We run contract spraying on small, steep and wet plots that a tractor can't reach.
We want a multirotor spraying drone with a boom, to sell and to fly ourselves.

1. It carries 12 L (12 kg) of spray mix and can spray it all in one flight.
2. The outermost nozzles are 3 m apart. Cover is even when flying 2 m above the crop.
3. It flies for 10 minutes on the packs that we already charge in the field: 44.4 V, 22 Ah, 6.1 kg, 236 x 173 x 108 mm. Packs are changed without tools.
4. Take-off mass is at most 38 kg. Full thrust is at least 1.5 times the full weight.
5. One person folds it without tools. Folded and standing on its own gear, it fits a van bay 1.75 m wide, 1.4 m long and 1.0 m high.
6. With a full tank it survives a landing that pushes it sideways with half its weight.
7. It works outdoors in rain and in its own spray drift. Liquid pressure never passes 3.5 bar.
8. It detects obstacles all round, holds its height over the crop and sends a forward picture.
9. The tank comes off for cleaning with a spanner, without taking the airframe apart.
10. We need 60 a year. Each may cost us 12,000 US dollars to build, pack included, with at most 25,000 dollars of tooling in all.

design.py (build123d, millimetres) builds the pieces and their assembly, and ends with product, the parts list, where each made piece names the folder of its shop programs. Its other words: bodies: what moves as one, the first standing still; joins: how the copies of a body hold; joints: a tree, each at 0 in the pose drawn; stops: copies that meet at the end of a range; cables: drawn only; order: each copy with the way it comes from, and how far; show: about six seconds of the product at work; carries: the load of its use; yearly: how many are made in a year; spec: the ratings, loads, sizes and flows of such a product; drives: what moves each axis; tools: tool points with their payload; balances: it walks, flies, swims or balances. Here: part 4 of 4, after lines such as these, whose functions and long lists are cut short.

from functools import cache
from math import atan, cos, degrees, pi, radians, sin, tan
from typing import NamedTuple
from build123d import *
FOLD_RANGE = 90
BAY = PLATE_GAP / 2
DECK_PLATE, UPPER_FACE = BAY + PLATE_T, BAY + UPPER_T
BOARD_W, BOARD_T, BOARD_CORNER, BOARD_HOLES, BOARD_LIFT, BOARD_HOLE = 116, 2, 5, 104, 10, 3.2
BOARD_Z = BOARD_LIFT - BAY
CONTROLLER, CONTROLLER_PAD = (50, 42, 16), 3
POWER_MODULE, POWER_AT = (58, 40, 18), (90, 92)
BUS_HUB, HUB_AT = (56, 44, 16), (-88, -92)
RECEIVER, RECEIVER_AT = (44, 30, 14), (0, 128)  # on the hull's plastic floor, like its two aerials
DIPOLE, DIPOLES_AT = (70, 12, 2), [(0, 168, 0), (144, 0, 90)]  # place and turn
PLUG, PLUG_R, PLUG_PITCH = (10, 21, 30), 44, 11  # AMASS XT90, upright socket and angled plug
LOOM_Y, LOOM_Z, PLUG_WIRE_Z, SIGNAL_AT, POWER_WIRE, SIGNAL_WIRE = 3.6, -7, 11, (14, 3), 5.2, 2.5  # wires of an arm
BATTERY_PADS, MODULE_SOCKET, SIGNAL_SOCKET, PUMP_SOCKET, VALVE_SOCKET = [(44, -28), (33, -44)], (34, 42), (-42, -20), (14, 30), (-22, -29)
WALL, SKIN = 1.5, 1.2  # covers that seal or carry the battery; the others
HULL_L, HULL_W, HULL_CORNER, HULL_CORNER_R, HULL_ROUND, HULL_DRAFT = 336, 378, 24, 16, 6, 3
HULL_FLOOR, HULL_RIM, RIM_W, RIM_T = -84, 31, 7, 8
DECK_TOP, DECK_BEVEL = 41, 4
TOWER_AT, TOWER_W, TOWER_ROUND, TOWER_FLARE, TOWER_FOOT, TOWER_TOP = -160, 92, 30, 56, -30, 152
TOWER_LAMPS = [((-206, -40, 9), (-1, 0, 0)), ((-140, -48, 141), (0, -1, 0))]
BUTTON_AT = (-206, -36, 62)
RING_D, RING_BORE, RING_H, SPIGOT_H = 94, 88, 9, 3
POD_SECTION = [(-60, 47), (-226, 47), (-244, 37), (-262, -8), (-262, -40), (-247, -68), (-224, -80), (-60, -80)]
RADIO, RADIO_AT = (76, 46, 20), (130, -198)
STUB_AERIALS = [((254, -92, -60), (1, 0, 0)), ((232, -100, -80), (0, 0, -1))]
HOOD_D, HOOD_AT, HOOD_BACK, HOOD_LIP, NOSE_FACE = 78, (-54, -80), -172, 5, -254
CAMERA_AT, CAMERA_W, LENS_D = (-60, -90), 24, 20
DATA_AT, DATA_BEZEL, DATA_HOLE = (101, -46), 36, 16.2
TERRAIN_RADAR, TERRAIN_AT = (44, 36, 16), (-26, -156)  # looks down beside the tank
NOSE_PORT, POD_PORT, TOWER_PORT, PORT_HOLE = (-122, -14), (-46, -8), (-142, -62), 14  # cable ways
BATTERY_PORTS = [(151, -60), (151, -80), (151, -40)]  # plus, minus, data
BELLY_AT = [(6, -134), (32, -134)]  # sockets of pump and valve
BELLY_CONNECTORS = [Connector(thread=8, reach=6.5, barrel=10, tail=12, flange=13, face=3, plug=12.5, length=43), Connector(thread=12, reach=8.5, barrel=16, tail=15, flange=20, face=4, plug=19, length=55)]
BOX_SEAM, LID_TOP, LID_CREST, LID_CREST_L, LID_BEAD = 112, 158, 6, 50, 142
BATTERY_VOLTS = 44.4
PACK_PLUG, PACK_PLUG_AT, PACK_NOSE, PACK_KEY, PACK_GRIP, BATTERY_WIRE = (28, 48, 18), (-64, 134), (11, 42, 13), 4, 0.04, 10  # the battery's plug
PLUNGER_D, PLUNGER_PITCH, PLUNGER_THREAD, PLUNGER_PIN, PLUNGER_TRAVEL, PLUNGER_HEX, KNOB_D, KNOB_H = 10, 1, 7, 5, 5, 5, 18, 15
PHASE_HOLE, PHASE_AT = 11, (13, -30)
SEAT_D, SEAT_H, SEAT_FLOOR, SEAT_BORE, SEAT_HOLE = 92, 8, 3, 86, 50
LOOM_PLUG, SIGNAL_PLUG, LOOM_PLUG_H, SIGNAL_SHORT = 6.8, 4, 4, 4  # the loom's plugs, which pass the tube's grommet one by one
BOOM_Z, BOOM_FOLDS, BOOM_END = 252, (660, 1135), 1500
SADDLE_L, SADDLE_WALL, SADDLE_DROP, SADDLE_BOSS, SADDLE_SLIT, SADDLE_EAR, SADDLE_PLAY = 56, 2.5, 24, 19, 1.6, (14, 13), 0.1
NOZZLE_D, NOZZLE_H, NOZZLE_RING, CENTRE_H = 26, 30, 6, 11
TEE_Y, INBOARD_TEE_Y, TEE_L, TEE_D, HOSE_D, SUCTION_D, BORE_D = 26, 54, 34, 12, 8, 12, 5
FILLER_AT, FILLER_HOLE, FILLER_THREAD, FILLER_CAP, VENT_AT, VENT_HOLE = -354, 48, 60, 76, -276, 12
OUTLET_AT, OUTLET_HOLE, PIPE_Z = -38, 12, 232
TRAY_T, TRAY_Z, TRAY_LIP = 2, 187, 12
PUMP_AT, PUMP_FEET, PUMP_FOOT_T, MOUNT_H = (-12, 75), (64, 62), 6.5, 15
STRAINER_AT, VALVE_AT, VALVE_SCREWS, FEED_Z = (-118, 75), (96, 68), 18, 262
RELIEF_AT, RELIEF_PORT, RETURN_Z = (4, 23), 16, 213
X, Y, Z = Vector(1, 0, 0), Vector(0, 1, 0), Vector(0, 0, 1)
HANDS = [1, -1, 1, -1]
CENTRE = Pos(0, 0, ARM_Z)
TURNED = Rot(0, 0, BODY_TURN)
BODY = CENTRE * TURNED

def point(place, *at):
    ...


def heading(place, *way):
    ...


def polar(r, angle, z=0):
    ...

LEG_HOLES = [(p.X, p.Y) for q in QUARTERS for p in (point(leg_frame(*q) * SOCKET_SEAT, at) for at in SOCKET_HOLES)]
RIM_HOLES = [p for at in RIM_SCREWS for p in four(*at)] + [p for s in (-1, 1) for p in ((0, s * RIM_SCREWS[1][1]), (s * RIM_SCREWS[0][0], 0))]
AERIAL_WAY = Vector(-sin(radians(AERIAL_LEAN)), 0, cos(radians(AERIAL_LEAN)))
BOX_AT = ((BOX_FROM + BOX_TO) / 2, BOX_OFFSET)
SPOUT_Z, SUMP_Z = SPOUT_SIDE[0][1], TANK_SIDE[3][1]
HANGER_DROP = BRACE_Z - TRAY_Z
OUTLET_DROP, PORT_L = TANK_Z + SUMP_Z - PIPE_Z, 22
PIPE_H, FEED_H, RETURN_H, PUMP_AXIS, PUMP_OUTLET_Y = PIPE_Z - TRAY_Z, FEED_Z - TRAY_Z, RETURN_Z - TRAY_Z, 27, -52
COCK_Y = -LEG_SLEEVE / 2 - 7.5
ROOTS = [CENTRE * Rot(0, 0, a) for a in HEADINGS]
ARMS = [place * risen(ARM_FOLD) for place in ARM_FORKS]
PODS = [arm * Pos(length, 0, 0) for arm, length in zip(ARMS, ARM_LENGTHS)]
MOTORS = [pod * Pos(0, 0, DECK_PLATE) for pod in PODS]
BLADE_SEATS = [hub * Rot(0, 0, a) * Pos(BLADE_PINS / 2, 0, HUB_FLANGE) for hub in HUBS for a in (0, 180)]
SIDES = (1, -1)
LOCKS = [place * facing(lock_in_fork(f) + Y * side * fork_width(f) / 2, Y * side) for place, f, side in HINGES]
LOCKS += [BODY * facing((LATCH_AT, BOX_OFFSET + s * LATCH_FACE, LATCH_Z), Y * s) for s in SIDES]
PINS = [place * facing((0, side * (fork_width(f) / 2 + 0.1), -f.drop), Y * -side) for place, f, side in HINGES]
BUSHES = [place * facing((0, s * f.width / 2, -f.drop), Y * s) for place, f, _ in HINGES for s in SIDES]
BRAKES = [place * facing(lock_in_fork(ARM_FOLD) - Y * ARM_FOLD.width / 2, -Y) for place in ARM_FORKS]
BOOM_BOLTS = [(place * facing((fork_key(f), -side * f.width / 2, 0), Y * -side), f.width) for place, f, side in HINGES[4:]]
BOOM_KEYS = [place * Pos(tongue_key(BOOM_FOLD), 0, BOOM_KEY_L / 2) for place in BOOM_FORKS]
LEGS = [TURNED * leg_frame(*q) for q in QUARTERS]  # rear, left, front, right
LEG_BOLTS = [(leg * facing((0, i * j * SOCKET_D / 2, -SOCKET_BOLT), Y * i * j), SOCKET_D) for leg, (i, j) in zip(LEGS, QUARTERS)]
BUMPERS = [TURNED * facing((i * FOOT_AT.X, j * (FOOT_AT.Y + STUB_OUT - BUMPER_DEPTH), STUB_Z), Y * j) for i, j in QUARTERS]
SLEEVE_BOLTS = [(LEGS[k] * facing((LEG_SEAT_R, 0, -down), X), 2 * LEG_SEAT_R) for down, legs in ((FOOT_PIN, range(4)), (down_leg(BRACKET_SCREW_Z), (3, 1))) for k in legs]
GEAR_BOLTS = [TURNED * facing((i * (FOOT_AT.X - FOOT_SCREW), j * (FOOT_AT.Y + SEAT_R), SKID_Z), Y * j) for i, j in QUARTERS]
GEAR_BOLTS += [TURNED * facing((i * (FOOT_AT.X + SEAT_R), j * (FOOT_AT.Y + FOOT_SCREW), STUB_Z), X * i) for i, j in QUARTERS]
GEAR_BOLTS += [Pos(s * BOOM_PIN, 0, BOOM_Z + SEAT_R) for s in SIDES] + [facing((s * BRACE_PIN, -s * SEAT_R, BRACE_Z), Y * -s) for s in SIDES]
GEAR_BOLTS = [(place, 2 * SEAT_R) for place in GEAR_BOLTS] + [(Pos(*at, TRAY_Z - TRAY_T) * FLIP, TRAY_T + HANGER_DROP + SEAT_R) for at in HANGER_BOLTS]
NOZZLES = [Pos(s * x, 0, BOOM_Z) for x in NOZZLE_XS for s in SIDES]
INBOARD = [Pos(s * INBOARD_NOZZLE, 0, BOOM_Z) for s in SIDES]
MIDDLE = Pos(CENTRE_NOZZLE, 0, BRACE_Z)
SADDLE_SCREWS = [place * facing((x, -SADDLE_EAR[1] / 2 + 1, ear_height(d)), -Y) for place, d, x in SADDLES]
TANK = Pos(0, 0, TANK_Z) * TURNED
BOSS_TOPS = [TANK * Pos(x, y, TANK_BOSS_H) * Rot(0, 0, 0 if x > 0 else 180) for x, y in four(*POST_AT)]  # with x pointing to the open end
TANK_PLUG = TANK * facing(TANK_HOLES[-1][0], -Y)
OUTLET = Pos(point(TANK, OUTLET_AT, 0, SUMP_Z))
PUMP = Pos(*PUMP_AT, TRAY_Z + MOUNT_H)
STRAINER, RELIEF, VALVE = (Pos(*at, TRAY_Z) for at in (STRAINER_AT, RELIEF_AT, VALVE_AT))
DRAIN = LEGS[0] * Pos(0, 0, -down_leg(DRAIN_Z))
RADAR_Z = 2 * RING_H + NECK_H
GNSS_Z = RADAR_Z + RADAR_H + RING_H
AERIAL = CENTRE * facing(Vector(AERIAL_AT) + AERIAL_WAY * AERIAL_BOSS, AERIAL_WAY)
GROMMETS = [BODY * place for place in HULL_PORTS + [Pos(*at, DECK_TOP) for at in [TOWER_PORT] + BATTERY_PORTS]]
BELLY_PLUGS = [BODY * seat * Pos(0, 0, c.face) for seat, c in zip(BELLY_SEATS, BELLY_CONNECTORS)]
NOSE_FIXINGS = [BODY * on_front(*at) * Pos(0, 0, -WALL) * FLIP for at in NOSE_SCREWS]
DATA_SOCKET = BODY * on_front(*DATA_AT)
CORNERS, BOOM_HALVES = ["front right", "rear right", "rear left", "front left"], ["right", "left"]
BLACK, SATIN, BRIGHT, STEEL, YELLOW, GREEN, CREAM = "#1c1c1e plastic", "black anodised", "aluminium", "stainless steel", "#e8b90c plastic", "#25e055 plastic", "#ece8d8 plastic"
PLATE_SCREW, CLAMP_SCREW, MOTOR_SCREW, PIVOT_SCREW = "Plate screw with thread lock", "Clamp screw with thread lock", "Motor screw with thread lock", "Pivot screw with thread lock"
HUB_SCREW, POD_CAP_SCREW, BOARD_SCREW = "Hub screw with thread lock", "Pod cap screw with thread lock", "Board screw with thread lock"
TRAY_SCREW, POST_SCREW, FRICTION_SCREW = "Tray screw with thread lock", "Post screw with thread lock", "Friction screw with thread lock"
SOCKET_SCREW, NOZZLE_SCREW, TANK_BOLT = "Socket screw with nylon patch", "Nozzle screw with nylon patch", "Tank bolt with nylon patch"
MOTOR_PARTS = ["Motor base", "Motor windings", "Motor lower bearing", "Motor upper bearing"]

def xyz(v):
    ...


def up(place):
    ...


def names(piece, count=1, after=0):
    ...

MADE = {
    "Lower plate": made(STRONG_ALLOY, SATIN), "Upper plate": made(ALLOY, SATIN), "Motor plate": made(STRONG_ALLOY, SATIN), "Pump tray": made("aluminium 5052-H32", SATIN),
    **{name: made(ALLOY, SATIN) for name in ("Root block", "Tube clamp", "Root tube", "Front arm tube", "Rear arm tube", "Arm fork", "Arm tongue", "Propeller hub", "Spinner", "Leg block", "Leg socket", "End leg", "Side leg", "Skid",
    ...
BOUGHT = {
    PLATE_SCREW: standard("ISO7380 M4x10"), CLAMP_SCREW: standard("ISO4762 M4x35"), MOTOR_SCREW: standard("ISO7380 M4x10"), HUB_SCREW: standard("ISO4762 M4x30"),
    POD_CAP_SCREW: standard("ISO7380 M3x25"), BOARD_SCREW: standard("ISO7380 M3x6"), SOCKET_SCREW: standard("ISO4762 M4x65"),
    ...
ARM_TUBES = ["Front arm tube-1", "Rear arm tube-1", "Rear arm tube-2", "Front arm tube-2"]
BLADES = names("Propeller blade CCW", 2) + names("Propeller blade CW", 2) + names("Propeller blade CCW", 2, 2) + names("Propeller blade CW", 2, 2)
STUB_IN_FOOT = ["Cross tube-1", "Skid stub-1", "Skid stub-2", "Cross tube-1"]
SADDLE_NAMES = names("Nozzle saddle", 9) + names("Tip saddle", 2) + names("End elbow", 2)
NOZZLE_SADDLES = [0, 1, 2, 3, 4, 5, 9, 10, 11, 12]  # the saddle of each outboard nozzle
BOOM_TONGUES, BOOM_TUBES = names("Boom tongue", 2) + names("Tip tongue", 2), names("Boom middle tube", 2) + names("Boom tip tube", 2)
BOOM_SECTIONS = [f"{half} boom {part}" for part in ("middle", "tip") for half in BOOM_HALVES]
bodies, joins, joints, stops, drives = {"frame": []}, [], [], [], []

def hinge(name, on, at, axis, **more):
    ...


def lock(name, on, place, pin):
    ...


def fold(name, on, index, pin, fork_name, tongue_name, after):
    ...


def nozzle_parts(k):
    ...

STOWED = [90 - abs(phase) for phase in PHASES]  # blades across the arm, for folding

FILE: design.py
for k, corner in enumerate(CORNERS):
    arm, rotor, n = f"{corner} arm", f"{corner} rotor", k + 1
    bodies[arm] = [ARM_TUBES[k], f"Arm rivet-{2 * n}", *(f"{piece}-{n}" for piece in ("Arm tongue", "Pod cowl", "Motor plate", "Controller seat", "Speed controller", "Pod cap", "Wire grommet", *MOTOR_PARTS)),
                   *names("Arm bush", 2, 2 * k), *names("Tube clamp", 2, 2 * k), *names(PLATE_SCREW, 4, 16 + 4 * k), *names(PLATE_SCREW, 3, 44 + 3 * k), *names(CLAMP_SCREW, 2, 8 + 2 * k),
                   *names(MOTOR_SCREW, 4, 4 * k), *names(POD_CAP_SCREW, 2, 2 * k), *names("Cover screw", 2, 6 + 2 * k)]
    bodies[rotor] = [f"Motor bell-{n}", f"Propeller hub-{n}", f"Spinner-{n}", *(name for piece in (HUB_SCREW, PIVOT_SCREW, "Nylon washer", "Friction spring") for name in names(piece, 2, 2 * k))]
    fold(arm, "frame", k, f"Lock pin-{n}", f"Arm fork-{n}", f"Arm tongue-{n}", {rotor: STOWED[k]})
    hinge(rotor, arm, MOTORS[k].position, up(MOTORS[k]) * HANDS[k])
    drives.append({"joint": rotor, "by": [f"Motor windings-{n}", f"Motor bell-{n}"], "rated": 3.75, "peak": 6, "speed": 4700 * 6})  # above half charge; hovering with a full tank takes 3.1 N m at 3400 rpm
    for b in (2 * k, 2 * k + 1):
        bodies[f"blade {b + 1}"] = [BLADES[b]]
        hinge(f"blade {b + 1}", rotor, BLADE_SEATS[b].position, up(BLADE_SEATS[b]), range=[-90, 90], holds_by=[f"Friction spring-{b + 1}", BLADES[b]])
    joins += [[f"Arm fork-{n}", f"Root tube-{n}", "glue"], [f"Arm tongue-{n}", ARM_TUBES[k], "glue"], [f"Arm seal-{n}", "Hull-1", "press"], [f"Arm power plug-{n}", "Distribution board-1", "solder"]]  # only the plug's socket half is soldered
    joins += [[f"Arm rivet-{2 * n - 1}", f"Root tube-{n}", "stake"], [f"Arm rivet-{2 * n}", ARM_TUBES[k], "stake"]]
    joins += [[pin, f"Root block-{n}", "press"] for pin in names("Root pin", 2, 2 * k) + names("Root pin", 2, 8 + 2 * k)]
    joins += [[bush, f"Arm tongue-{n}", "press"] for bush in names("Arm bush", 2, 2 * k)]
    joins += [[f"Root block-{n}", f"Root tube-{n}", "clamp"], [f"Root plug-{n}", f"Root tube-{n}", "press"]] + [[clamp, ARM_TUBES[k], "clamp"] for clamp in names("Tube clamp", 2, 2 * k)]
    joins += [[f"Wire grommet-{n}", ARM_TUBES[k], "press"]]  # it sits by its groove
    joins += [[f"Bumper-{n}", STUB_IN_FOOT[k], "press"], [f"Tank boss-{n}", "Tank-1", "weld"], [f"Clinch nut-{n}", "Upper plate-1", "press"]]
for k, section in enumerate(BOOM_SECTIONS):
    n, inner = k + 1, "frame" if k < 2 else BOOM_SECTIONS[k - 2]
    bodies[section] = [BOOM_TONGUES[k], BOOM_TUBES[k], f"Tongue pin-{n}", *names("Boom bush", 2, 2 * k), *nozzle_parts(2 + k + 2 * (k > 1)), *nozzle_parts(4 + k + 2 * (k > 1))]
    bodies[section] += [f"Hose end plug-{k - 1}"] if k > 1 else [f"{piece}-{n + 2}" for piece in ("Boom fork", "Boom bolt", "Lock nut M3", "Boom hinge pin", "Boom pin nut", "Boom lock body")]
    fold(section, inner, 4 + k, f"Boom lock pin-{n}", f"Boom fork-{n}", BOOM_TONGUES[k], {})
    joins += [[f"Boom fork-{n}", "Boom centre tube-1" if k < 2 else BOOM_TUBES[k - 2], "clamp"], [BOOM_TONGUES[k], BOOM_TUBES[k], "glue"], [f"Tongue pin-{n}", BOOM_TONGUES[k], "press"]]
    joins += [[bush, BOOM_TONGUES[k], "press"] for bush in names("Boom bush", 2, 2 * k)]
for k, half in enumerate(BOOM_HALVES):
    lock(f"lid lock {k + 1}", "frame", LOCKS[8 + k], f"Lock pin-{k + 5}")
    joins += [[f"Status lamp-{k + 1}", "Radar tower-1", "glue"], [f"Stub aerial-{k + 1}", "Side pod-1", "glue"], [f"Battery pad-{k + 1}", "Battery box-1", "glue"]]
    joins += [[f"Receiver aerial-{k + 1}", "Hull-1", "glue"], [f"Hose clip-{k + 1}", "Boom centre tube-1", "snap"]]
bodies |= {"battery lid": ["Battery lid-1"], "filler cap": ["Filler cap-1"], "pump": ["Pump rotor-1"]}
joints += [
    {"name": "battery lid", "type": "slide", "on": "frame", "moves": "battery lid", "at": xyz(point(BODY, *BOX_AT, BOX_SEAM)), "axis": [0, 0, 1], "range": [0, 60], "comes_out": True,
     "after": {"lid lock 1": PLUNGER_TRAVEL, "lid lock 2": PLUNGER_TRAVEL}, "holds_by": ["Lock pin-5", "Battery lid-1"]},
    {"name": "filler cap", "type": "screw", "on": "frame", "moves": "filler cap", "at": xyz(point(TANK, FILLER_AT, 0, SPOUT_Z)), "axis": [0, 0, 1], "pitch": 4, "range": [0, 900], "comes_out": True},
]
hinge("pump", "frame", point(PUMP, 0, 0, PUMP_AXIS), X)
drives.append({"joint": "pump", "by": ["Pump housing-1", "Pump rotor-1"], "rated": 0.15, "peak": 0.3, "speed": 3000 * 6})
SADDLE_TUBES = ["Boom centre tube-1"] * 2 + BOOM_TUBES[:2] * 2 + ["Boom centre tube-1"] * 2 + ["Brace-1"] + BOOM_TUBES[2:] * 2
joins += [[name, on, "clamp"] for name, on in zip(SADDLE_NAMES, SADDLE_TUBES)]
joins += [[cap, body, "press"] for cap, body in zip(names("Nozzle cap", 11), names("Nozzle body", 10) + ["Centre nozzle body-1"])]  # a quarter-turn bayonet
joins += [[name, "Hull-1", "press"] for name in names("Grommet", 6)] + [[name, "Deck-1", "press"] for name in names("Grommet", 4, 6)]  # they sit by their grooves
joins += [[f"{name}-1", "Tank-1", "weld"] for name in ("Filler neck", "Tank vent", "Tank outlet", "Tank plug")]
joins += [[f"{name}-1", f"{on}-1", "glue"] for name, on in (  # modules on adhesive tape, panel parts in sealant, the rim by solvent
    ("Power module", "Lower plate"), ("Bus hub", "Lower plate"), ("Receiver", "Hull"), ("Controller pad", "Distribution board"), ("Flight controller", "Controller pad"), ("Terrain radar", "Hull"), ("Hull rim", "Hull"),
    ("Data socket", "Hull"), ("Pump socket", "Hull"), ("Valve socket", "Hull"), ("Breather", "Hull"), ("Nose lamp", "Nose"), ("Camera", "Nose"), ("Link aerial", "Nose"), ("Radio link", "Side pod"), ("Arming button", "Radar tower"))]
joins += [["Battery plug-1", "Battery-1", "press"]]  # sprung contacts, pulled off by hand
joins += [[f"Hose end plug-{k + 1}", f"Nozzle body-{k + 9}", "press"] for k in range(2)]  # held by the fitting's collet
joins += [["Drain cock-1", "End foot-1", "clamp"]]


# Order of assembly
def put(copies, way=None, travel=30):
    step = {"put": [copies] if isinstance(copies, str) else copies}
    return step if way is None else step | {"from": xyz(way), "travel": travel}


def group(name, way, travel, *steps):
    return [{"group": name, "steps": list(steps)}, put(f"@{name}", way, travel)]


def bolted(bolt, nut, place, length):
    return [put(bolt, up(place), length + 5), put(nut, -up(place), 12)]


def gear_bolts(piece, *numbers):
    bolts, first_nut = {"Sleeve bolt": (SLEEVE_BOLTS, len(BOOM_BOLTS)), "Gear bolt": (GEAR_BOLTS, len(BOOM_BOLTS + SLEEVE_BOLTS))}[piece]
    return [step for n in numbers for step in bolted(f"{piece}-{n}", f"Lock nut M3-{first_nut + n}", bolts[n - 1][0], 40)]


def along(copies, *moves):
    return put(copies) | {"path": [xyz(move) for move in moves]}


def cover(name, out, lean, *steps):
    """Tower and side pod come down over their root tube and their plugged leads, on a slant that clears the hull's rim."""
    return [{"group": name, "steps": list(steps)}, along(f"@{name}", out * 1.5, out * lean + Z * 140)]


def saddle_steps(index, way, slide, *nozzle):
    n = index + 1
    return [put(SADDLE_NAMES[index], way, slide), put(f"Nozzle clamp screw-{n}", up(SADDLE_SCREWS[index]), 16), *nozzle, put(f"{NOZZLE_SCREW}-{n}", -Y, 16)]


def nozzle_steps(k, slide):
    washer, body, cap = nozzle_parts(k)[3:]
    return saddle_steps(NOZZLE_SADDLES[k], X * SIDES[k % 2], slide, *group(f"nozzle {k + 1}", -Z, 60, put(body), put(washer, Z, 20), put(cap, -Z, 16)))


def arm_steps(k):
    n, top, out, across = k + 1, up(PODS[k]), heading(ARMS[k], 1, 0, 0), heading(ARMS[k], 0, 1, 0)
    motor = group(f"motor {n}", top, 70, put(f"Motor plate-{n}"), put(names("Tube clamp", 2, 2 * k), -top), put(names(PLATE_SCREW, 4, 16 + 4 * k), top, 14),
                  put([f"{part}-{n}" for part in MOTOR_PARTS + ["Motor bell"]], top), put(names(MOTOR_SCREW, 4, 4 * k), -top, 14))
    arm = group(f"arm {n}", out, 60, put(ARM_TUBES[k]), put(f"Arm tongue-{n}", -out, 45), put(f"Arm rivet-{2 * n}", top, 12),
                put(f"Arm bush-{2 * n - 1}", across, 14), put(f"Arm bush-{2 * n}", -across, 14), *group(f"pod {n}", out, 190, put(f"Pod cowl-{n}"), *motor, put(names("Cover screw", 2, 6 + 2 * k), top, 30)),
                put(f"Wire grommet-{n}", -top, 15), put(f"Controller seat-{n}", -top), put(names(PLATE_SCREW, 3, 44 + 3 * k) + names(CLAMP_SCREW, 2, 8 + 2 * k), -top, 42),
                put(f"Speed controller-{n}", -top), put(f"Pod cap-{n}", -top), put(names(POD_CAP_SCREW, 2, 2 * k), -top))
    return [*arm, *bolted(f"Arm hinge pin-{n}", f"Arm pin nut-{n}", PINS[k], 72), put([f"Lock body-{n}", f"Lock pin-{n}"], up(LOCKS[k]), 16), put(f"{FRICTION_SCREW}-{n}", up(BRAKES[k]), 12)]


def propeller_steps(k):
    top = up(PODS[k])
    return [*group(f"propeller {k + 1}", top, 20, put(f"Propeller hub-{k + 1}"), put(names("Nylon washer", 2, 2 * k), top), put(BLADES[2 * k:2 * k + 2], top), put(names("Friction spring", 2, 2 * k), top),
                   put(f"Spinner-{k + 1}", top), put(names(PIVOT_SCREW, 2, 2 * k), top)), put(names(HUB_SCREW, 2, 2 * k), top)]


def boom_steps(k):
    n, out, first = k + 1, X * SIDES[k % 2], 2 + k + 2 * (k > 1)
    section = [put(BOOM_TUBES[k]), put(BOOM_TONGUES[k], -out, 35), put(f"Tongue pin-{n}", up(BOOM_KEYS[k]), 28),
               *(put(f"Boom bush-{2 * k + b + 1}", up(BUSHES[8 + 2 * k + b]), 12) for b in (0, 1)), *nozzle_steps(first, 380), *nozzle_steps(first + 2, 140)]
    section += [put(f"Hose end plug-{k - 1}", out, 12)] if k > 1 else []
    return [put(f"Boom fork-{n}", out, 35), *bolted(f"Boom bolt-{n}", f"Lock nut M3-{n}", BOOM_BOLTS[k][0], 30), *group(BOOM_SECTIONS[k], out, 45, *section),
            *bolted(f"Boom hinge pin-{n}", f"Boom pin nut-{n}", PINS[4 + k], 50), put([f"Boom lock body-{n}", f"Boom lock pin-{n}"], -Z, 16)]


AHEAD, ABEAM = heading(TURNED, -1, 0, 0), heading(TURNED, 0, 1, 0)
OUTWARD = [heading(root, 1, 0, 0) for root in ROOTS]
ENDS = [heading(top, 1, 0, 0) for top in BOSS_TOPS]
order = [
    put("Lower plate-1"), put(names("Root block", 4), Z), put(names(PLATE_SCREW, 16), -Z, 14), put(names("Root pin", 8), -Z, 14), put(names("Board standoff", 4), Z), put(names(BOARD_SCREW, 4), -Z, 10),
    put(names("Tank post", 4), -Z), put(names(POST_SCREW, 4), Z, 16),
    *group("hull", -Z, 160, put("Hull-1"), put(names("Grommet", 4) + names("Compression limiter", len(LEG_HOLES)), -Z, 8), put("Grommet-5", up(GROMMETS[4]), 8), put("Grommet-6", up(GROMMETS[5]), 8),
           put(["Breather-1", "Pump socket-1", "Valve socket-1"], -Z, 20), put(["Terrain radar-1", "Receiver-1", *names("Receiver aerial", 2)], Z, 120), put("Data socket-1", up(DATA_SOCKET), 20),
           *group("nose", AHEAD, 60, put("Nose-1"), put("Nose lamp-1", Y, 8), along("Camera-1", Y * 8, (29, 12, 24), Y * 110)),
           along(names("Cover screw", 2, 4), up(NOSE_FIXINGS[0]) * 16, Z * 110), put("Hull rim-1", Z, 12)),
    put(names("Tank stirrup", 4), -Z), *(along(f"{POST_SCREW}-{k + 5}", Z * -12.5, out * 30) for k, out in enumerate(ENDS)),
    *(step for k in range(4) for step in (put(f"Arm seal-{k + 1}", OUTWARD[k], 15), *group(f"root {k + 1}", OUTWARD[k], 120, put(f"Root tube-{k + 1}"), put(f"Root plug-{k + 1}", -OUTWARD[k], 10)))),
    put(["Power module-1", "Bus hub-1", *names("Leg block", 4)], Z, 60), *group("upper plate", Z, 20, put("Upper plate-1"), put(names("Clinch nut", 4), -Z, 6)),
    put(names(PLATE_SCREW, 12, 32) + names(CLAMP_SCREW, 8), Z, 40), put(names("Root pin", 8, 8), Z, 14),
    *group("board", Z, 60, put("Distribution board-1"), put(names("Arm power plug", 4) + ["Controller pad-1"], Z), put("Flight controller-1", Z)), put(names(BOARD_SCREW, 4, 4), Z, 10),
    *group("landing gear", -Z, 330, put("Brace-1"), put("Tray hanger-1", -X, 170), put("Tray hanger-2", X, 230), *saddle_steps(8, X, 190, put("Centre nozzle body-1", -Z, 50), put("Nozzle cap-11", -Z, 16)),
           put("Boom bracket-1", X, 50), put("Boom bracket-2", -X, 50), *gear_bolts("Gear bolt", 11, 12),
           *group("pump tray", Y, 140, put("Pump tray-1"), *group("pump", Z, 20, put(["Pump housing-1", "Pump rotor-1"]), put(names("Pump mount", 4), -Z, 10), put(names(TRAY_SCREW, 4), Z, 14)),
                  put(["Strainer-1", "Relief valve-1", "Spray valve-1"], Z), put(names(TRAY_SCREW, 4, 4) + names("Lock nut M4", 4, 4), -Z, 14)), put(names("Hanger screw", 2), -Z, 16), *gear_bolts("Gear bolt", 13, 14),
           put("Boom centre tube-1", X, 950), *gear_bolts("Gear bolt", 9, 10), put(names("Hose clip", 2), Z, 25),
           put("Side leg-1", up(LEGS[1]), 230), put("Side leg-2", up(LEGS[3]), 230), *gear_bolts("Sleeve bolt", 5, 6),
           put("Side foot-1", -up(LEGS[1]), 50), put("Side foot-2", -up(LEGS[3]), 50), put("Skid-1", -AHEAD, 155), put("Skid-2", AHEAD, 155), put("End foot-1", -AHEAD, 155), put("End foot-2", AHEAD, 155),
           put("Cross tube-1", ABEAM, 600), put("Skid stub-1", ABEAM, 70), put("Skid stub-2", -ABEAM, 70), put("End leg-1", up(LEGS[0]), 50), put("End leg-2", up(LEGS[2]), 50),
           *gear_bolts("Gear bolt", *range(1, 9)), *gear_bolts("Sleeve bolt", 1, 2, 3, 4), *(put(f"Bumper-{k + 1}", up(BUMPERS[k])) for k in range(4)),
           put("Drain cock-1", up(LEGS[0]), 500),
           *(step for k in range(4) for step in (put(f"Leg socket-{k + 1}", up(LEGS[k]), 60), *bolted(f"Leg bolt-{k + 1}", f"Lock nut M4-{k + 1}", LEG_BOLTS[k][0], 40)))),
    put(names(SOCKET_SCREW, len(LEG_HOLES)), Z, 70), put(["Pump plug-1", "Valve plug-1"], -Z, 12),
    *(step for k in range(4) for step in (put(f"Arm fork-{k + 1}", OUTWARD[k], 45), put(f"Arm rivet-{2 * k + 1}", Z, 12))),
    put("Deck gasket-1", Z), *group("deck", Z, 30, put("Deck-1"), put(names("Grommet", 4, 6), Z, 8)), put(names("Deck screw", len(RIM_HOLES)), Z, 24),
    *cover("tower", OUTWARD[3], 9, put("Radar tower-1"), *(put(name, heading(TURNED, *way), 20) for name, (_, way) in zip(names("Status lamp", 2), TOWER_LAMPS)), put("Arming button-1", AHEAD, 20),
           *(put(name, Z, 10) for name in ("Sensor ring-1", "Radar neck-1", "Sensor ring-2", "Obstacle radar-1", "Sensor ring-3", "GNSS receiver-1")), put(names("GNSS screw with nylon patch", 2), Z, 55), put(names("Radar screw with nylon patch", 2), -Z, 55)),
    *cover("side pod", OUTWARD[0], 28, put("Side pod-1"), along("Radio link-1", Z * 12, ABEAM * 150), put("Stub aerial-1", X, 12), put("Stub aerial-2", -Z, 12)),
    put(names("Cover screw", 4), Z, 30), put("Link aerial-1", AERIAL_WAY, 14),
    *group("battery box", Z, 30, put("Battery box-1"), *(along(f"Lid lock nut-{k + 1}", ABEAM * -16 * s, Z * 45) for k, s in enumerate(SIDES))), put(names("Box screw with nylon patch", 4) + names("Battery pad", 2), Z, 80),
    *(step for k in range(4) for step in arm_steps(k)),
    *(step for k, s in enumerate(SIDES) for step in (*saddle_steps(6 + k, X * s, 370, put(f"Inboard nozzle-{k + 1}", -Z, 60)), *nozzle_steps(k, 110))),
    *(step for k in range(4) for step in boom_steps(k)),
    {"group": "tank", "steps": [put("Tank-1"), put(names("Tank boss", 4) + ["Filler neck-1", "Tank vent-1"], Z), put("Tank outlet-1", -Z), put("Tank plug-1", up(TANK_PLUG), 8), put("Filler cap-1", Z, 12)]},
    along("@tank", Z * -2, AHEAD * 560), *(along(f"{TANK_BOLT}-{k + 1}", Z * 10.5, out * 30) for k, out in enumerate(ENDS)),
    *(step for k in range(4) for step in propeller_steps(k)),
    put("Battery-1", Z, 80), along("Battery plug-1", AHEAD * -12, Z * 60), put("Battery lid-1", Z, 90),
    *(put([f"Lock body-{k + 5}", f"Lock pin-{k + 5}"], up(LOCKS[8 + k]), 16) for k in range(2)),
]


# The hull keeps out spray and rain: its cable grommets and the screws through the deck are set in silicone, and a membrane lets it and the barometer breathe. It is not made to be immersed
# Supply rails
#   44.4 V (50.4 V full), 98 A mean, 118 A hovering with a full tank, 340 A peak: battery, keyed anti-spark plug (the isolator), 4 AWG pair, distribution board.
#     The battery tells the flight controller its current, charge, cell voltages and temperature, by a lead from the same plug.
#     Each motor, 85 A peak: XT90, 10 AWG pair through its arm, bullet plugs, 100 A speed controller, three-core phase lead; its signal lead comes from the flight controller.
#     The board's surge diode clamps at 82 V, under the 90 V of the speed controllers and the power module.
#     Fused outlets of the board: pump, 2 A, with its speed signal in the same lead; power module, 2 A; spray valve, 0.1 A, switched on the board, with its flow meter in the same lead.
#   12 V, 5 A, from the power module: bus hub, then both radars, lamps, arming button and radio, which feeds the camera.
#   5 V, 3 A, from the power module: flight controller and, through it, the GNSS receiver and the remote control's receiver. The board's own 5 V, 8 mA, feeds the flow meter.
#   The arming button and the remote's motor stop cut the drives through the flight controller; disarming shuts pump and valve. A speed controller stops by itself when its signal fails.
#   Across each fold an arm's three wires share a braided sleeve, which keeps them in the passage and pushes the slack back; it is left out
#   Leads end in keyed plugs and hoses in push-in fittings; only the power plugs and those under the hull are drawn
def lead(d, finish, *corners):
    """A cable or hose through corners (a point, or a body and a point), bent round each."""
    corners = [c if isinstance(c, tuple) else ("frame", c) for c in corners]
    ways = [(b[1] - a[1]).normalized() for a, b in zip(corners, corners[1:])]
    through = [(*corners[0], ways[0])]
    for (body, at), before, after in zip(corners[1:-1], ways, ways[1:]):
        reach = max(3.2 * d * tan(radians(before.get_angle(after)) / 2), d)
        through += [(body, at - before * reach, before), (body, at + after * reach, after)]
    return {"d": d, "finish": finish, "through": [[body, xyz(at), xyz(way)] for body, at, way in through + [(*corners[-1], ways[-1])]]}


def inside(*corners):
    return [point(BODY, *c) for c in corners]


def arch(d, a, b, top, finish=BLACK):
    return lead(d, finish, *inside(a, (*a[:2], top), (*b[:2], top), b))


def along_arm(k, y, z, short):
    """Two loose turns in the root tube give 33 of slack for the 27 that folding takes; then through the hinge, and down to the speed controller."""
    arm, start, step, r, middle = f"{CORNERS[k]} arm", 136, 24, 12, -9
    coil = [(r * sin(n * pi / 2), -r * cos(n * pi / 2) - middle) for n in range(1, 8)]
    return [*(point(ROOTS[k], start + n * step, y + dy, z + dz) for n, (dy, dz) in enumerate([(0, 0), *coil, (0, 0)])), (arm, point(ARMS[k], 70, y, z)),
            (arm, point(PODS[k], -short, y, z)), (arm, point(PODS[k], -short, y, LOOM_PLUG_H - BAY - SEAT_H))]


def boom_hose(k):
    """From outboard nozzle k to the next one; a loop behind each fold gives it slack."""
    s, body = SIDES[k % 2], ["frame", BOOM_SECTIONS[k % 2], BOOM_SECTIONS[k % 2], BOOM_SECTIONS[2 + k % 2], BOOM_SECTIONS[2 + k % 2]][k // 2:]
    a, b = point(NOZZLES[k], s * TEE_L / 2, TEE_Y, 0), point(NOZZLES[k + 2], -s * TEE_L / 2, TEE_Y, 0)
    loop = [(body[0], a + X * s * 20), (body[0], a + Vector(s * 62, 85, 0)), (body[1], b + Vector(-s * 62, 85, 0)), (body[1], b - X * s * 20)] if body[0] != body[1] else []
    return lead(HOSE_D, "black", (body[0], a), *loop, (body[1], b))


BOARD_TOP = BOARD_Z + BOARD_T
CONTROLLER_TOP, POWER_TOP, HUB_TOP, RECEIVER_TOP = BOARD_TOP + CONTROLLER_PAD + CONTROLLER[2], POWER_MODULE[2] - BAY, BUS_HUB[2] - BAY, HULL_FLOOR + WALL + RECEIVER[2]
RADIO_TOP = point(CENTRE, *RADIO_AT, POD_SECTION[-1][1] + 1.15 * SKIN + RADIO[2])
RED, WHITE, GREY = "#c0281e plastic", "white plastic", "grey plastic"
SIGNAL_FROM = [23, 25.5, 20, 23]  # on the sides of the flight controller


def to_tower(d, slot, *end, start=None, level=None):
    """From the bus hub, unless another start is given."""
    x, y, _ = Vector(TOWER_PORT) + polar(2.9, 72 * slot)
    start, level = start or (HUB_AT[0] - 20, HUB_AT[1] + 16 - 5 * slot, HUB_TOP), level or 6 + 2 * slot
    return lead(d, BLACK, *inside(start, (*start[:2], level), (x, y, level), (x, y, DECK_TOP + 10), *end))


def nose_way(slot):
    y, z, _ = Vector(NOSE_PORT) + polar(2.6, 120 * slot)
    return inside((-HULL_L / 2 + 22, y, z), (-HULL_L / 2 - 14, y, z))


def pod_way(slot):
    x, z, _ = Vector(POD_PORT) + polar(2.6, 120 * slot)
    socket = RADIO_TOP + Vector(-28, 8 * slot - 8, 0)
    return [socket, socket + Z * 22, *inside((x, -HULL_W / 2 - 16, z), (x, -HULL_W / 2 + 26, z))]


def to_belly(d, k, socket, *way):
    """From the top of the board, over the plugs, down through a window of the lower plate, to a socket in the hull's floor."""
    over, under = BAY - 3.5, -46 - 6 * (k == 0)
    return lead(d, GREY, *inside((*socket, BOARD_TOP), *((*at, over) for at in (socket, *way)), (*way[-1], under), (*BELLY_AT[k], under), (*BELLY_AT[k], HULL_FLOOR + BELLY_CONNECTORS[k].tail)))


def from_belly(d, k, *way):
    end = BELLY_CONNECTORS[k].length - BELLY_CONNECTORS[k].reach
    return lead(d, GREY, point(BELLY_PLUGS[k], 0, 0, end), point(BELLY_PLUGS[k], 0, 0, end + 20), *way)


def battery_lead(finish, port, pad):
    level = 5
    slant = Vector(pad) + (Vector(port) - Vector(pad)).normalized() * (level - BOARD_TOP)
    return lead(BATTERY_WIRE, finish, *inside((*port, PLUG_UNDERSIDE), (*port, level), slant + Z * level, (*pad, BOARD_TOP)))


PLUG_UNDERSIDE, DATA_WAY = PACK_PLUG_AT[1] - PACK_PLUG[2] / 2, (BATTERY_PORTS[2][0] + 3.2, BATTERY_PORTS[2][1])
cables = [battery_lead(finish, port, pad) for finish, port, pad in zip((RED, BLACK), BATTERY_PORTS, BATTERY_PADS)]
cables += [lead(3, WHITE, *inside((DATA_WAY[0], DATA_WAY[1] - 6, PLUG_UNDERSIDE), (DATA_WAY[0], DATA_WAY[1] - 6, 105), (*DATA_WAY, 70), (*DATA_WAY, 18), (64, -38, 18), (20, -14, 18), (20, -14, CONTROLLER_TOP)))]
for k, corner in enumerate(CORNERS):
    cables += [lead(POWER_WIRE, finish, *(point(ROOTS[k], r, s * PLUG_PITCH / 2, PLUG_WIRE_Z) for r in (PLUG_R + PLUG[0] / 2, 100)), *along_arm(k, s * LOOM_Y, LOOM_Z, 0)) for finish, s in ((RED, 1), (BLACK, -1))]
    cables += [lead(SIGNAL_WIRE, WHITE, *(point(ROOTS[k], r, *SIGNAL_AT) for r in (SIGNAL_FROM[k], 96)), point(ROOTS[k], 120, 0, -13), *along_arm(k, 0, -13, SIGNAL_SHORT))]
    cables += [lead(7, BLACK, *((f"{corner} arm", point(PODS[k], *PHASE_AT, z)) for z in (-BAY - SEAT_H, DECK_PLATE + 4.5)))]
cables += [
    arch(3.5, (*MODULE_SOCKET, BOARD_TOP), (76, 88, POWER_TOP), 10, RED), arch(2.5, (82, 78, POWER_TOP), (16, 12, CONTROLLER_TOP), 17), arch(3, (72, 96, POWER_TOP), (-72, -82, HUB_TOP), 12),
    arch(2.5, (-20, -8, CONTROLLER_TOP), (-64, -76, HUB_TOP), 17), arch(2.5, (-18, -2, CONTROLLER_TOP), (*SIGNAL_SOCKET, BOARD_TOP), 17, WHITE),
    lead(2.5, BLACK, *inside((-14, 122, RECEIVER_TOP), (-14, 122, -45), (-76, 100, -45), (-76, 100, 17), (-12, 14, 17), (-12, 14, CONTROLLER_TOP))),
    arch(1.2, (0, 138, RECEIVER_TOP), (*DIPOLES_AT[0][:2], HULL_FLOOR + WALL + DIPOLE[2]), -60), arch(1.2, (14, 122, RECEIVER_TOP), (*DIPOLES_AT[1][:2], HULL_FLOOR + WALL + DIPOLE[2]), -60),
    arch(2.5, (TERRAIN_AT[0] - 8, TERRAIN_AT[1] - 10, HULL_FLOOR + WALL + TERRAIN_RADAR[2]), (-65, -98, HUB_TOP), 18),
    lead(2.5, BLACK, point(DATA_SOCKET, 0, 0, -14), *inside((-141, *DATA_AT), (-141, DATA_AT[0], 17), (-20, 12, 17), (-20, 12, CONTROLLER_TOP))),
    to_tower(3, 0, (TOWER_AT + 14, -8, 110), (TOWER_AT + 14, -8, TOWER_TOP + RADAR_Z - SPIGOT_H)),
    to_tower(3, 1, (TOWER_AT, 0, 120), (TOWER_AT, 0, TOWER_TOP + GNSS_Z - SPIGOT_H), start=(-21, -16, CONTROLLER_TOP), level=20),
    to_tower(2, 2, (-174, -40, 62), (-180, -40, 9), (TOWER_LAMPS[0][0][0] + 12, *TOWER_LAMPS[0][0][1:])), to_tower(2, 3, (-172, -36, 66), (BUTTON_AT[0] + 14, *BUTTON_AT[1:])),

    to_tower(2, 4, (-136, -22, 112), (-140, -22, TOWER_LAMPS[1][0][2]), (TOWER_LAMPS[1][0][0], TOWER_LAMPS[1][0][1] + 12, TOWER_LAMPS[1][0][2])),
    lead(2.5, BLACK, *inside((-100, -108, HUB_TOP), (-100, -108, 4)), *nose_way(0), point(CENTRE, -26, -232, -26), point(CENTRE, -26, NOSE_FACE + SKIN + 2, -26)),
    lead(2.5, BLACK, *pod_way(2), *inside((-62, -128, -8), (-118, -126, -12)), *nose_way(2), point(CENTRE, -34, -222, -56), point(CENTRE, CAMERA_AT[0], -212, CAMERA_AT[1]), point(CENTRE, CAMERA_AT[0], NOSE_FACE + SKIN + 18, CAMERA_AT[1])),
    lead(2, BLACK, *pod_way(1), *inside((-60, -124, -4), (-118, -122, -8)), *nose_way(1), point(AERIAL, 0, 0, -32), point(AERIAL, 0, 0, -10)),
    lead(3, BLACK, *pod_way(0), *inside((-68, -108, 6), (-68, -108, HUB_TOP))),
    lead(2, BLACK, RADIO_TOP + Vector(26, 16, 0), RADIO_TOP + Vector(26, 16, 12), point(CENTRE, 228, -96, -50), point(CENTRE, 236, *STUB_AERIALS[0][0][1:]), point(CENTRE, STUB_AERIALS[0][0][0] - 8, *STUB_AERIALS[0][0][1:])),
    lead(2, BLACK, RADIO_TOP + Vector(32, 16, 0), RADIO_TOP + Vector(32, 16, 9), point(CENTRE, *STUB_AERIALS[1][0][:2], -56), point(CENTRE, *STUB_AERIALS[1][0][:2], STUB_AERIALS[1][0][2] + 8)),
    to_belly(4, 0, PUMP_SOCKET, (84, -104)), from_belly(4, 0, Vector(66, -100, 320), Vector(64, -40, 221), Vector(66, PUMP_AT[1], 221), point(PUMP, 61, 0, 221 - PUMP.position.Z)),
    to_belly(3.5, 1, VALVE_SOCKET, (54, -64), (70, -98)), from_belly(3.5, 1, Vector(160, -20, 330), Vector(140, -24, PIPE_Z), Vector(140, VALVE_AT[1] + 30, PIPE_Z), point(VALVE, 13, 30, PIPE_H)),
    # hoses: about 2.1 L a minute at 2 bar through the 13 tips
    lead(SUCTION_D, "clear", point(OUTLET, -PORT_L, 0, -OUTLET_DROP), Vector(-184, OUTLET.position.Y, PIPE_Z), Vector(-184, STRAINER_AT[1], PIPE_Z), point(STRAINER, -PORT_L, 0, PIPE_H)),
    lead(SUCTION_D, "clear", point(STRAINER, PORT_L, 0, PIPE_H), point(PUMP, -62, 0, PIPE_H - MOUNT_H)),
    lead(HOSE_D, "black", point(PUMP, -28, PUMP_OUTLET_Y, PIPE_H - MOUNT_H), point(RELIEF, -RELIEF_PORT, 0, PIPE_H)),
    lead(HOSE_D, "black", point(RELIEF, RELIEF_PORT, 0, PIPE_H), Vector(VALVE_AT[0], RELIEF_AT[1] - 4, PIPE_Z), point(VALVE, 0, -PORT_L, PIPE_H)),
    lead(HOSE_D, "black", point(RELIEF, -RELIEF_PORT, 0, RETURN_H), Vector(STRAINER_AT[0], RELIEF_AT[1], RETURN_Z), point(STRAINER, 0, -PORT_L, RETURN_H)),
    lead(HOSE_D, "black", point(VALVE, 0, -PORT_L, HANGER_DROP), point(MIDDLE, 0, TEE_Y + 8, 0)),
    lead(HOSE_D, WHITE, point(STRAINER, 0, PORT_L, 18), Vector(STRAINER_AT[0], 170, TRAY_Z + 22), point(DRAIN, 0, COCK_Y, 104), point(DRAIN, 0, COCK_Y, 18)),
    *(lead(HOSE_D, "black", point(VALVE, s * PORT_L, 0, FEED_H), Vector(VALVE_AT[0] + s * 60, INBOARD_TEE_Y, FEED_Z), Vector(s * 210, INBOARD_TEE_Y, FEED_Z), Vector(s * 270, INBOARD_TEE_Y, BOOM_Z), point(place, -s * TEE_L / 2, INBOARD_TEE_Y, 0)) for s, place in zip(SIDES, INBOARD)),
    *(lead(HOSE_D, "black", point(place, s * TEE_L / 2, INBOARD_TEE_Y, 0), point(place, s * 50, INBOARD_TEE_Y, 0), point(outer, -s * 50, TEE_Y, 0), point(outer, -s * TEE_L / 2, TEE_Y, 0)) for s, place, outer in zip(SIDES, INBOARD, NOZZLES)),
    *(boom_hose(k) for k in range(8)),
]

ROTORS = [f"{corner} rotor" for corner in CORNERS]
FOLDING = [f"{corner} arm" for corner in CORNERS] + BOOM_SECTIONS
product = {
    "name": "Agricultural spraying multirotor drone",
    "yearly": 60,
    "pieces": {name: {"folder": name.lower().replace(" ", "_"), **entry} for name, entry in MADE.items()} | BOUGHT,
    "bodies": bodies, "joins": joins, "joints": joints, "stops": stops, "drives": drives, "cables": cables, "order": order,
    "balances": True,
    "tools": [{"on": "Tank-1", "at": xyz(TANK.position), "payload_kg": 12}],
    "carries": [{"on": ["Tank-1"], "newtons": 120}],
    "show": [
        {"light": True, "seconds": 0.2},
        {"move": {rotor: 2160 + angle for rotor, angle in zip(ROTORS, STOWED)} | {"pump": 2160}, "seconds": 3.2, "steady": True},
        *(step for parts, angle in ((FOLDING[:4], FOLD_RANGE), (BOOM_SECTIONS, FOLD_RANGE), (BOOM_SECTIONS, 0), (FOLDING[:4], 0)) for step in (
            {"move": {f"{name} lock": PLUNGER_TRAVEL for name in parts}, "seconds": 0.1}, {"move": {name: angle for name in parts}, "seconds": 0.7}, {"move": {f"{name} lock": 0 for name in parts}, "seconds": 0.1})),
    ],
    "spec": {
        "grams": 19600,
        "loads": [{"on": f"Motor base-{k + 1}", "newtons": 160, "way": xyz(up(motor))} for k, motor in enumerate(MOTORS)],  # full thrust
        "volts": BATTERY_VOLTS, "watts": 4350, "run_hours": 0.17, "use": "outdoor, wet",
        "flows": [{"of": "water", "bar": 3.5, "in": xyz(point(OUTLET, 0, 0, -2)), "out": xyz(point(NOZZLES[8], 0, 0, -SADDLE_DROP - NOZZLE_RING - NOZZLE_H - 20)), "bore": 4}],
    },
}
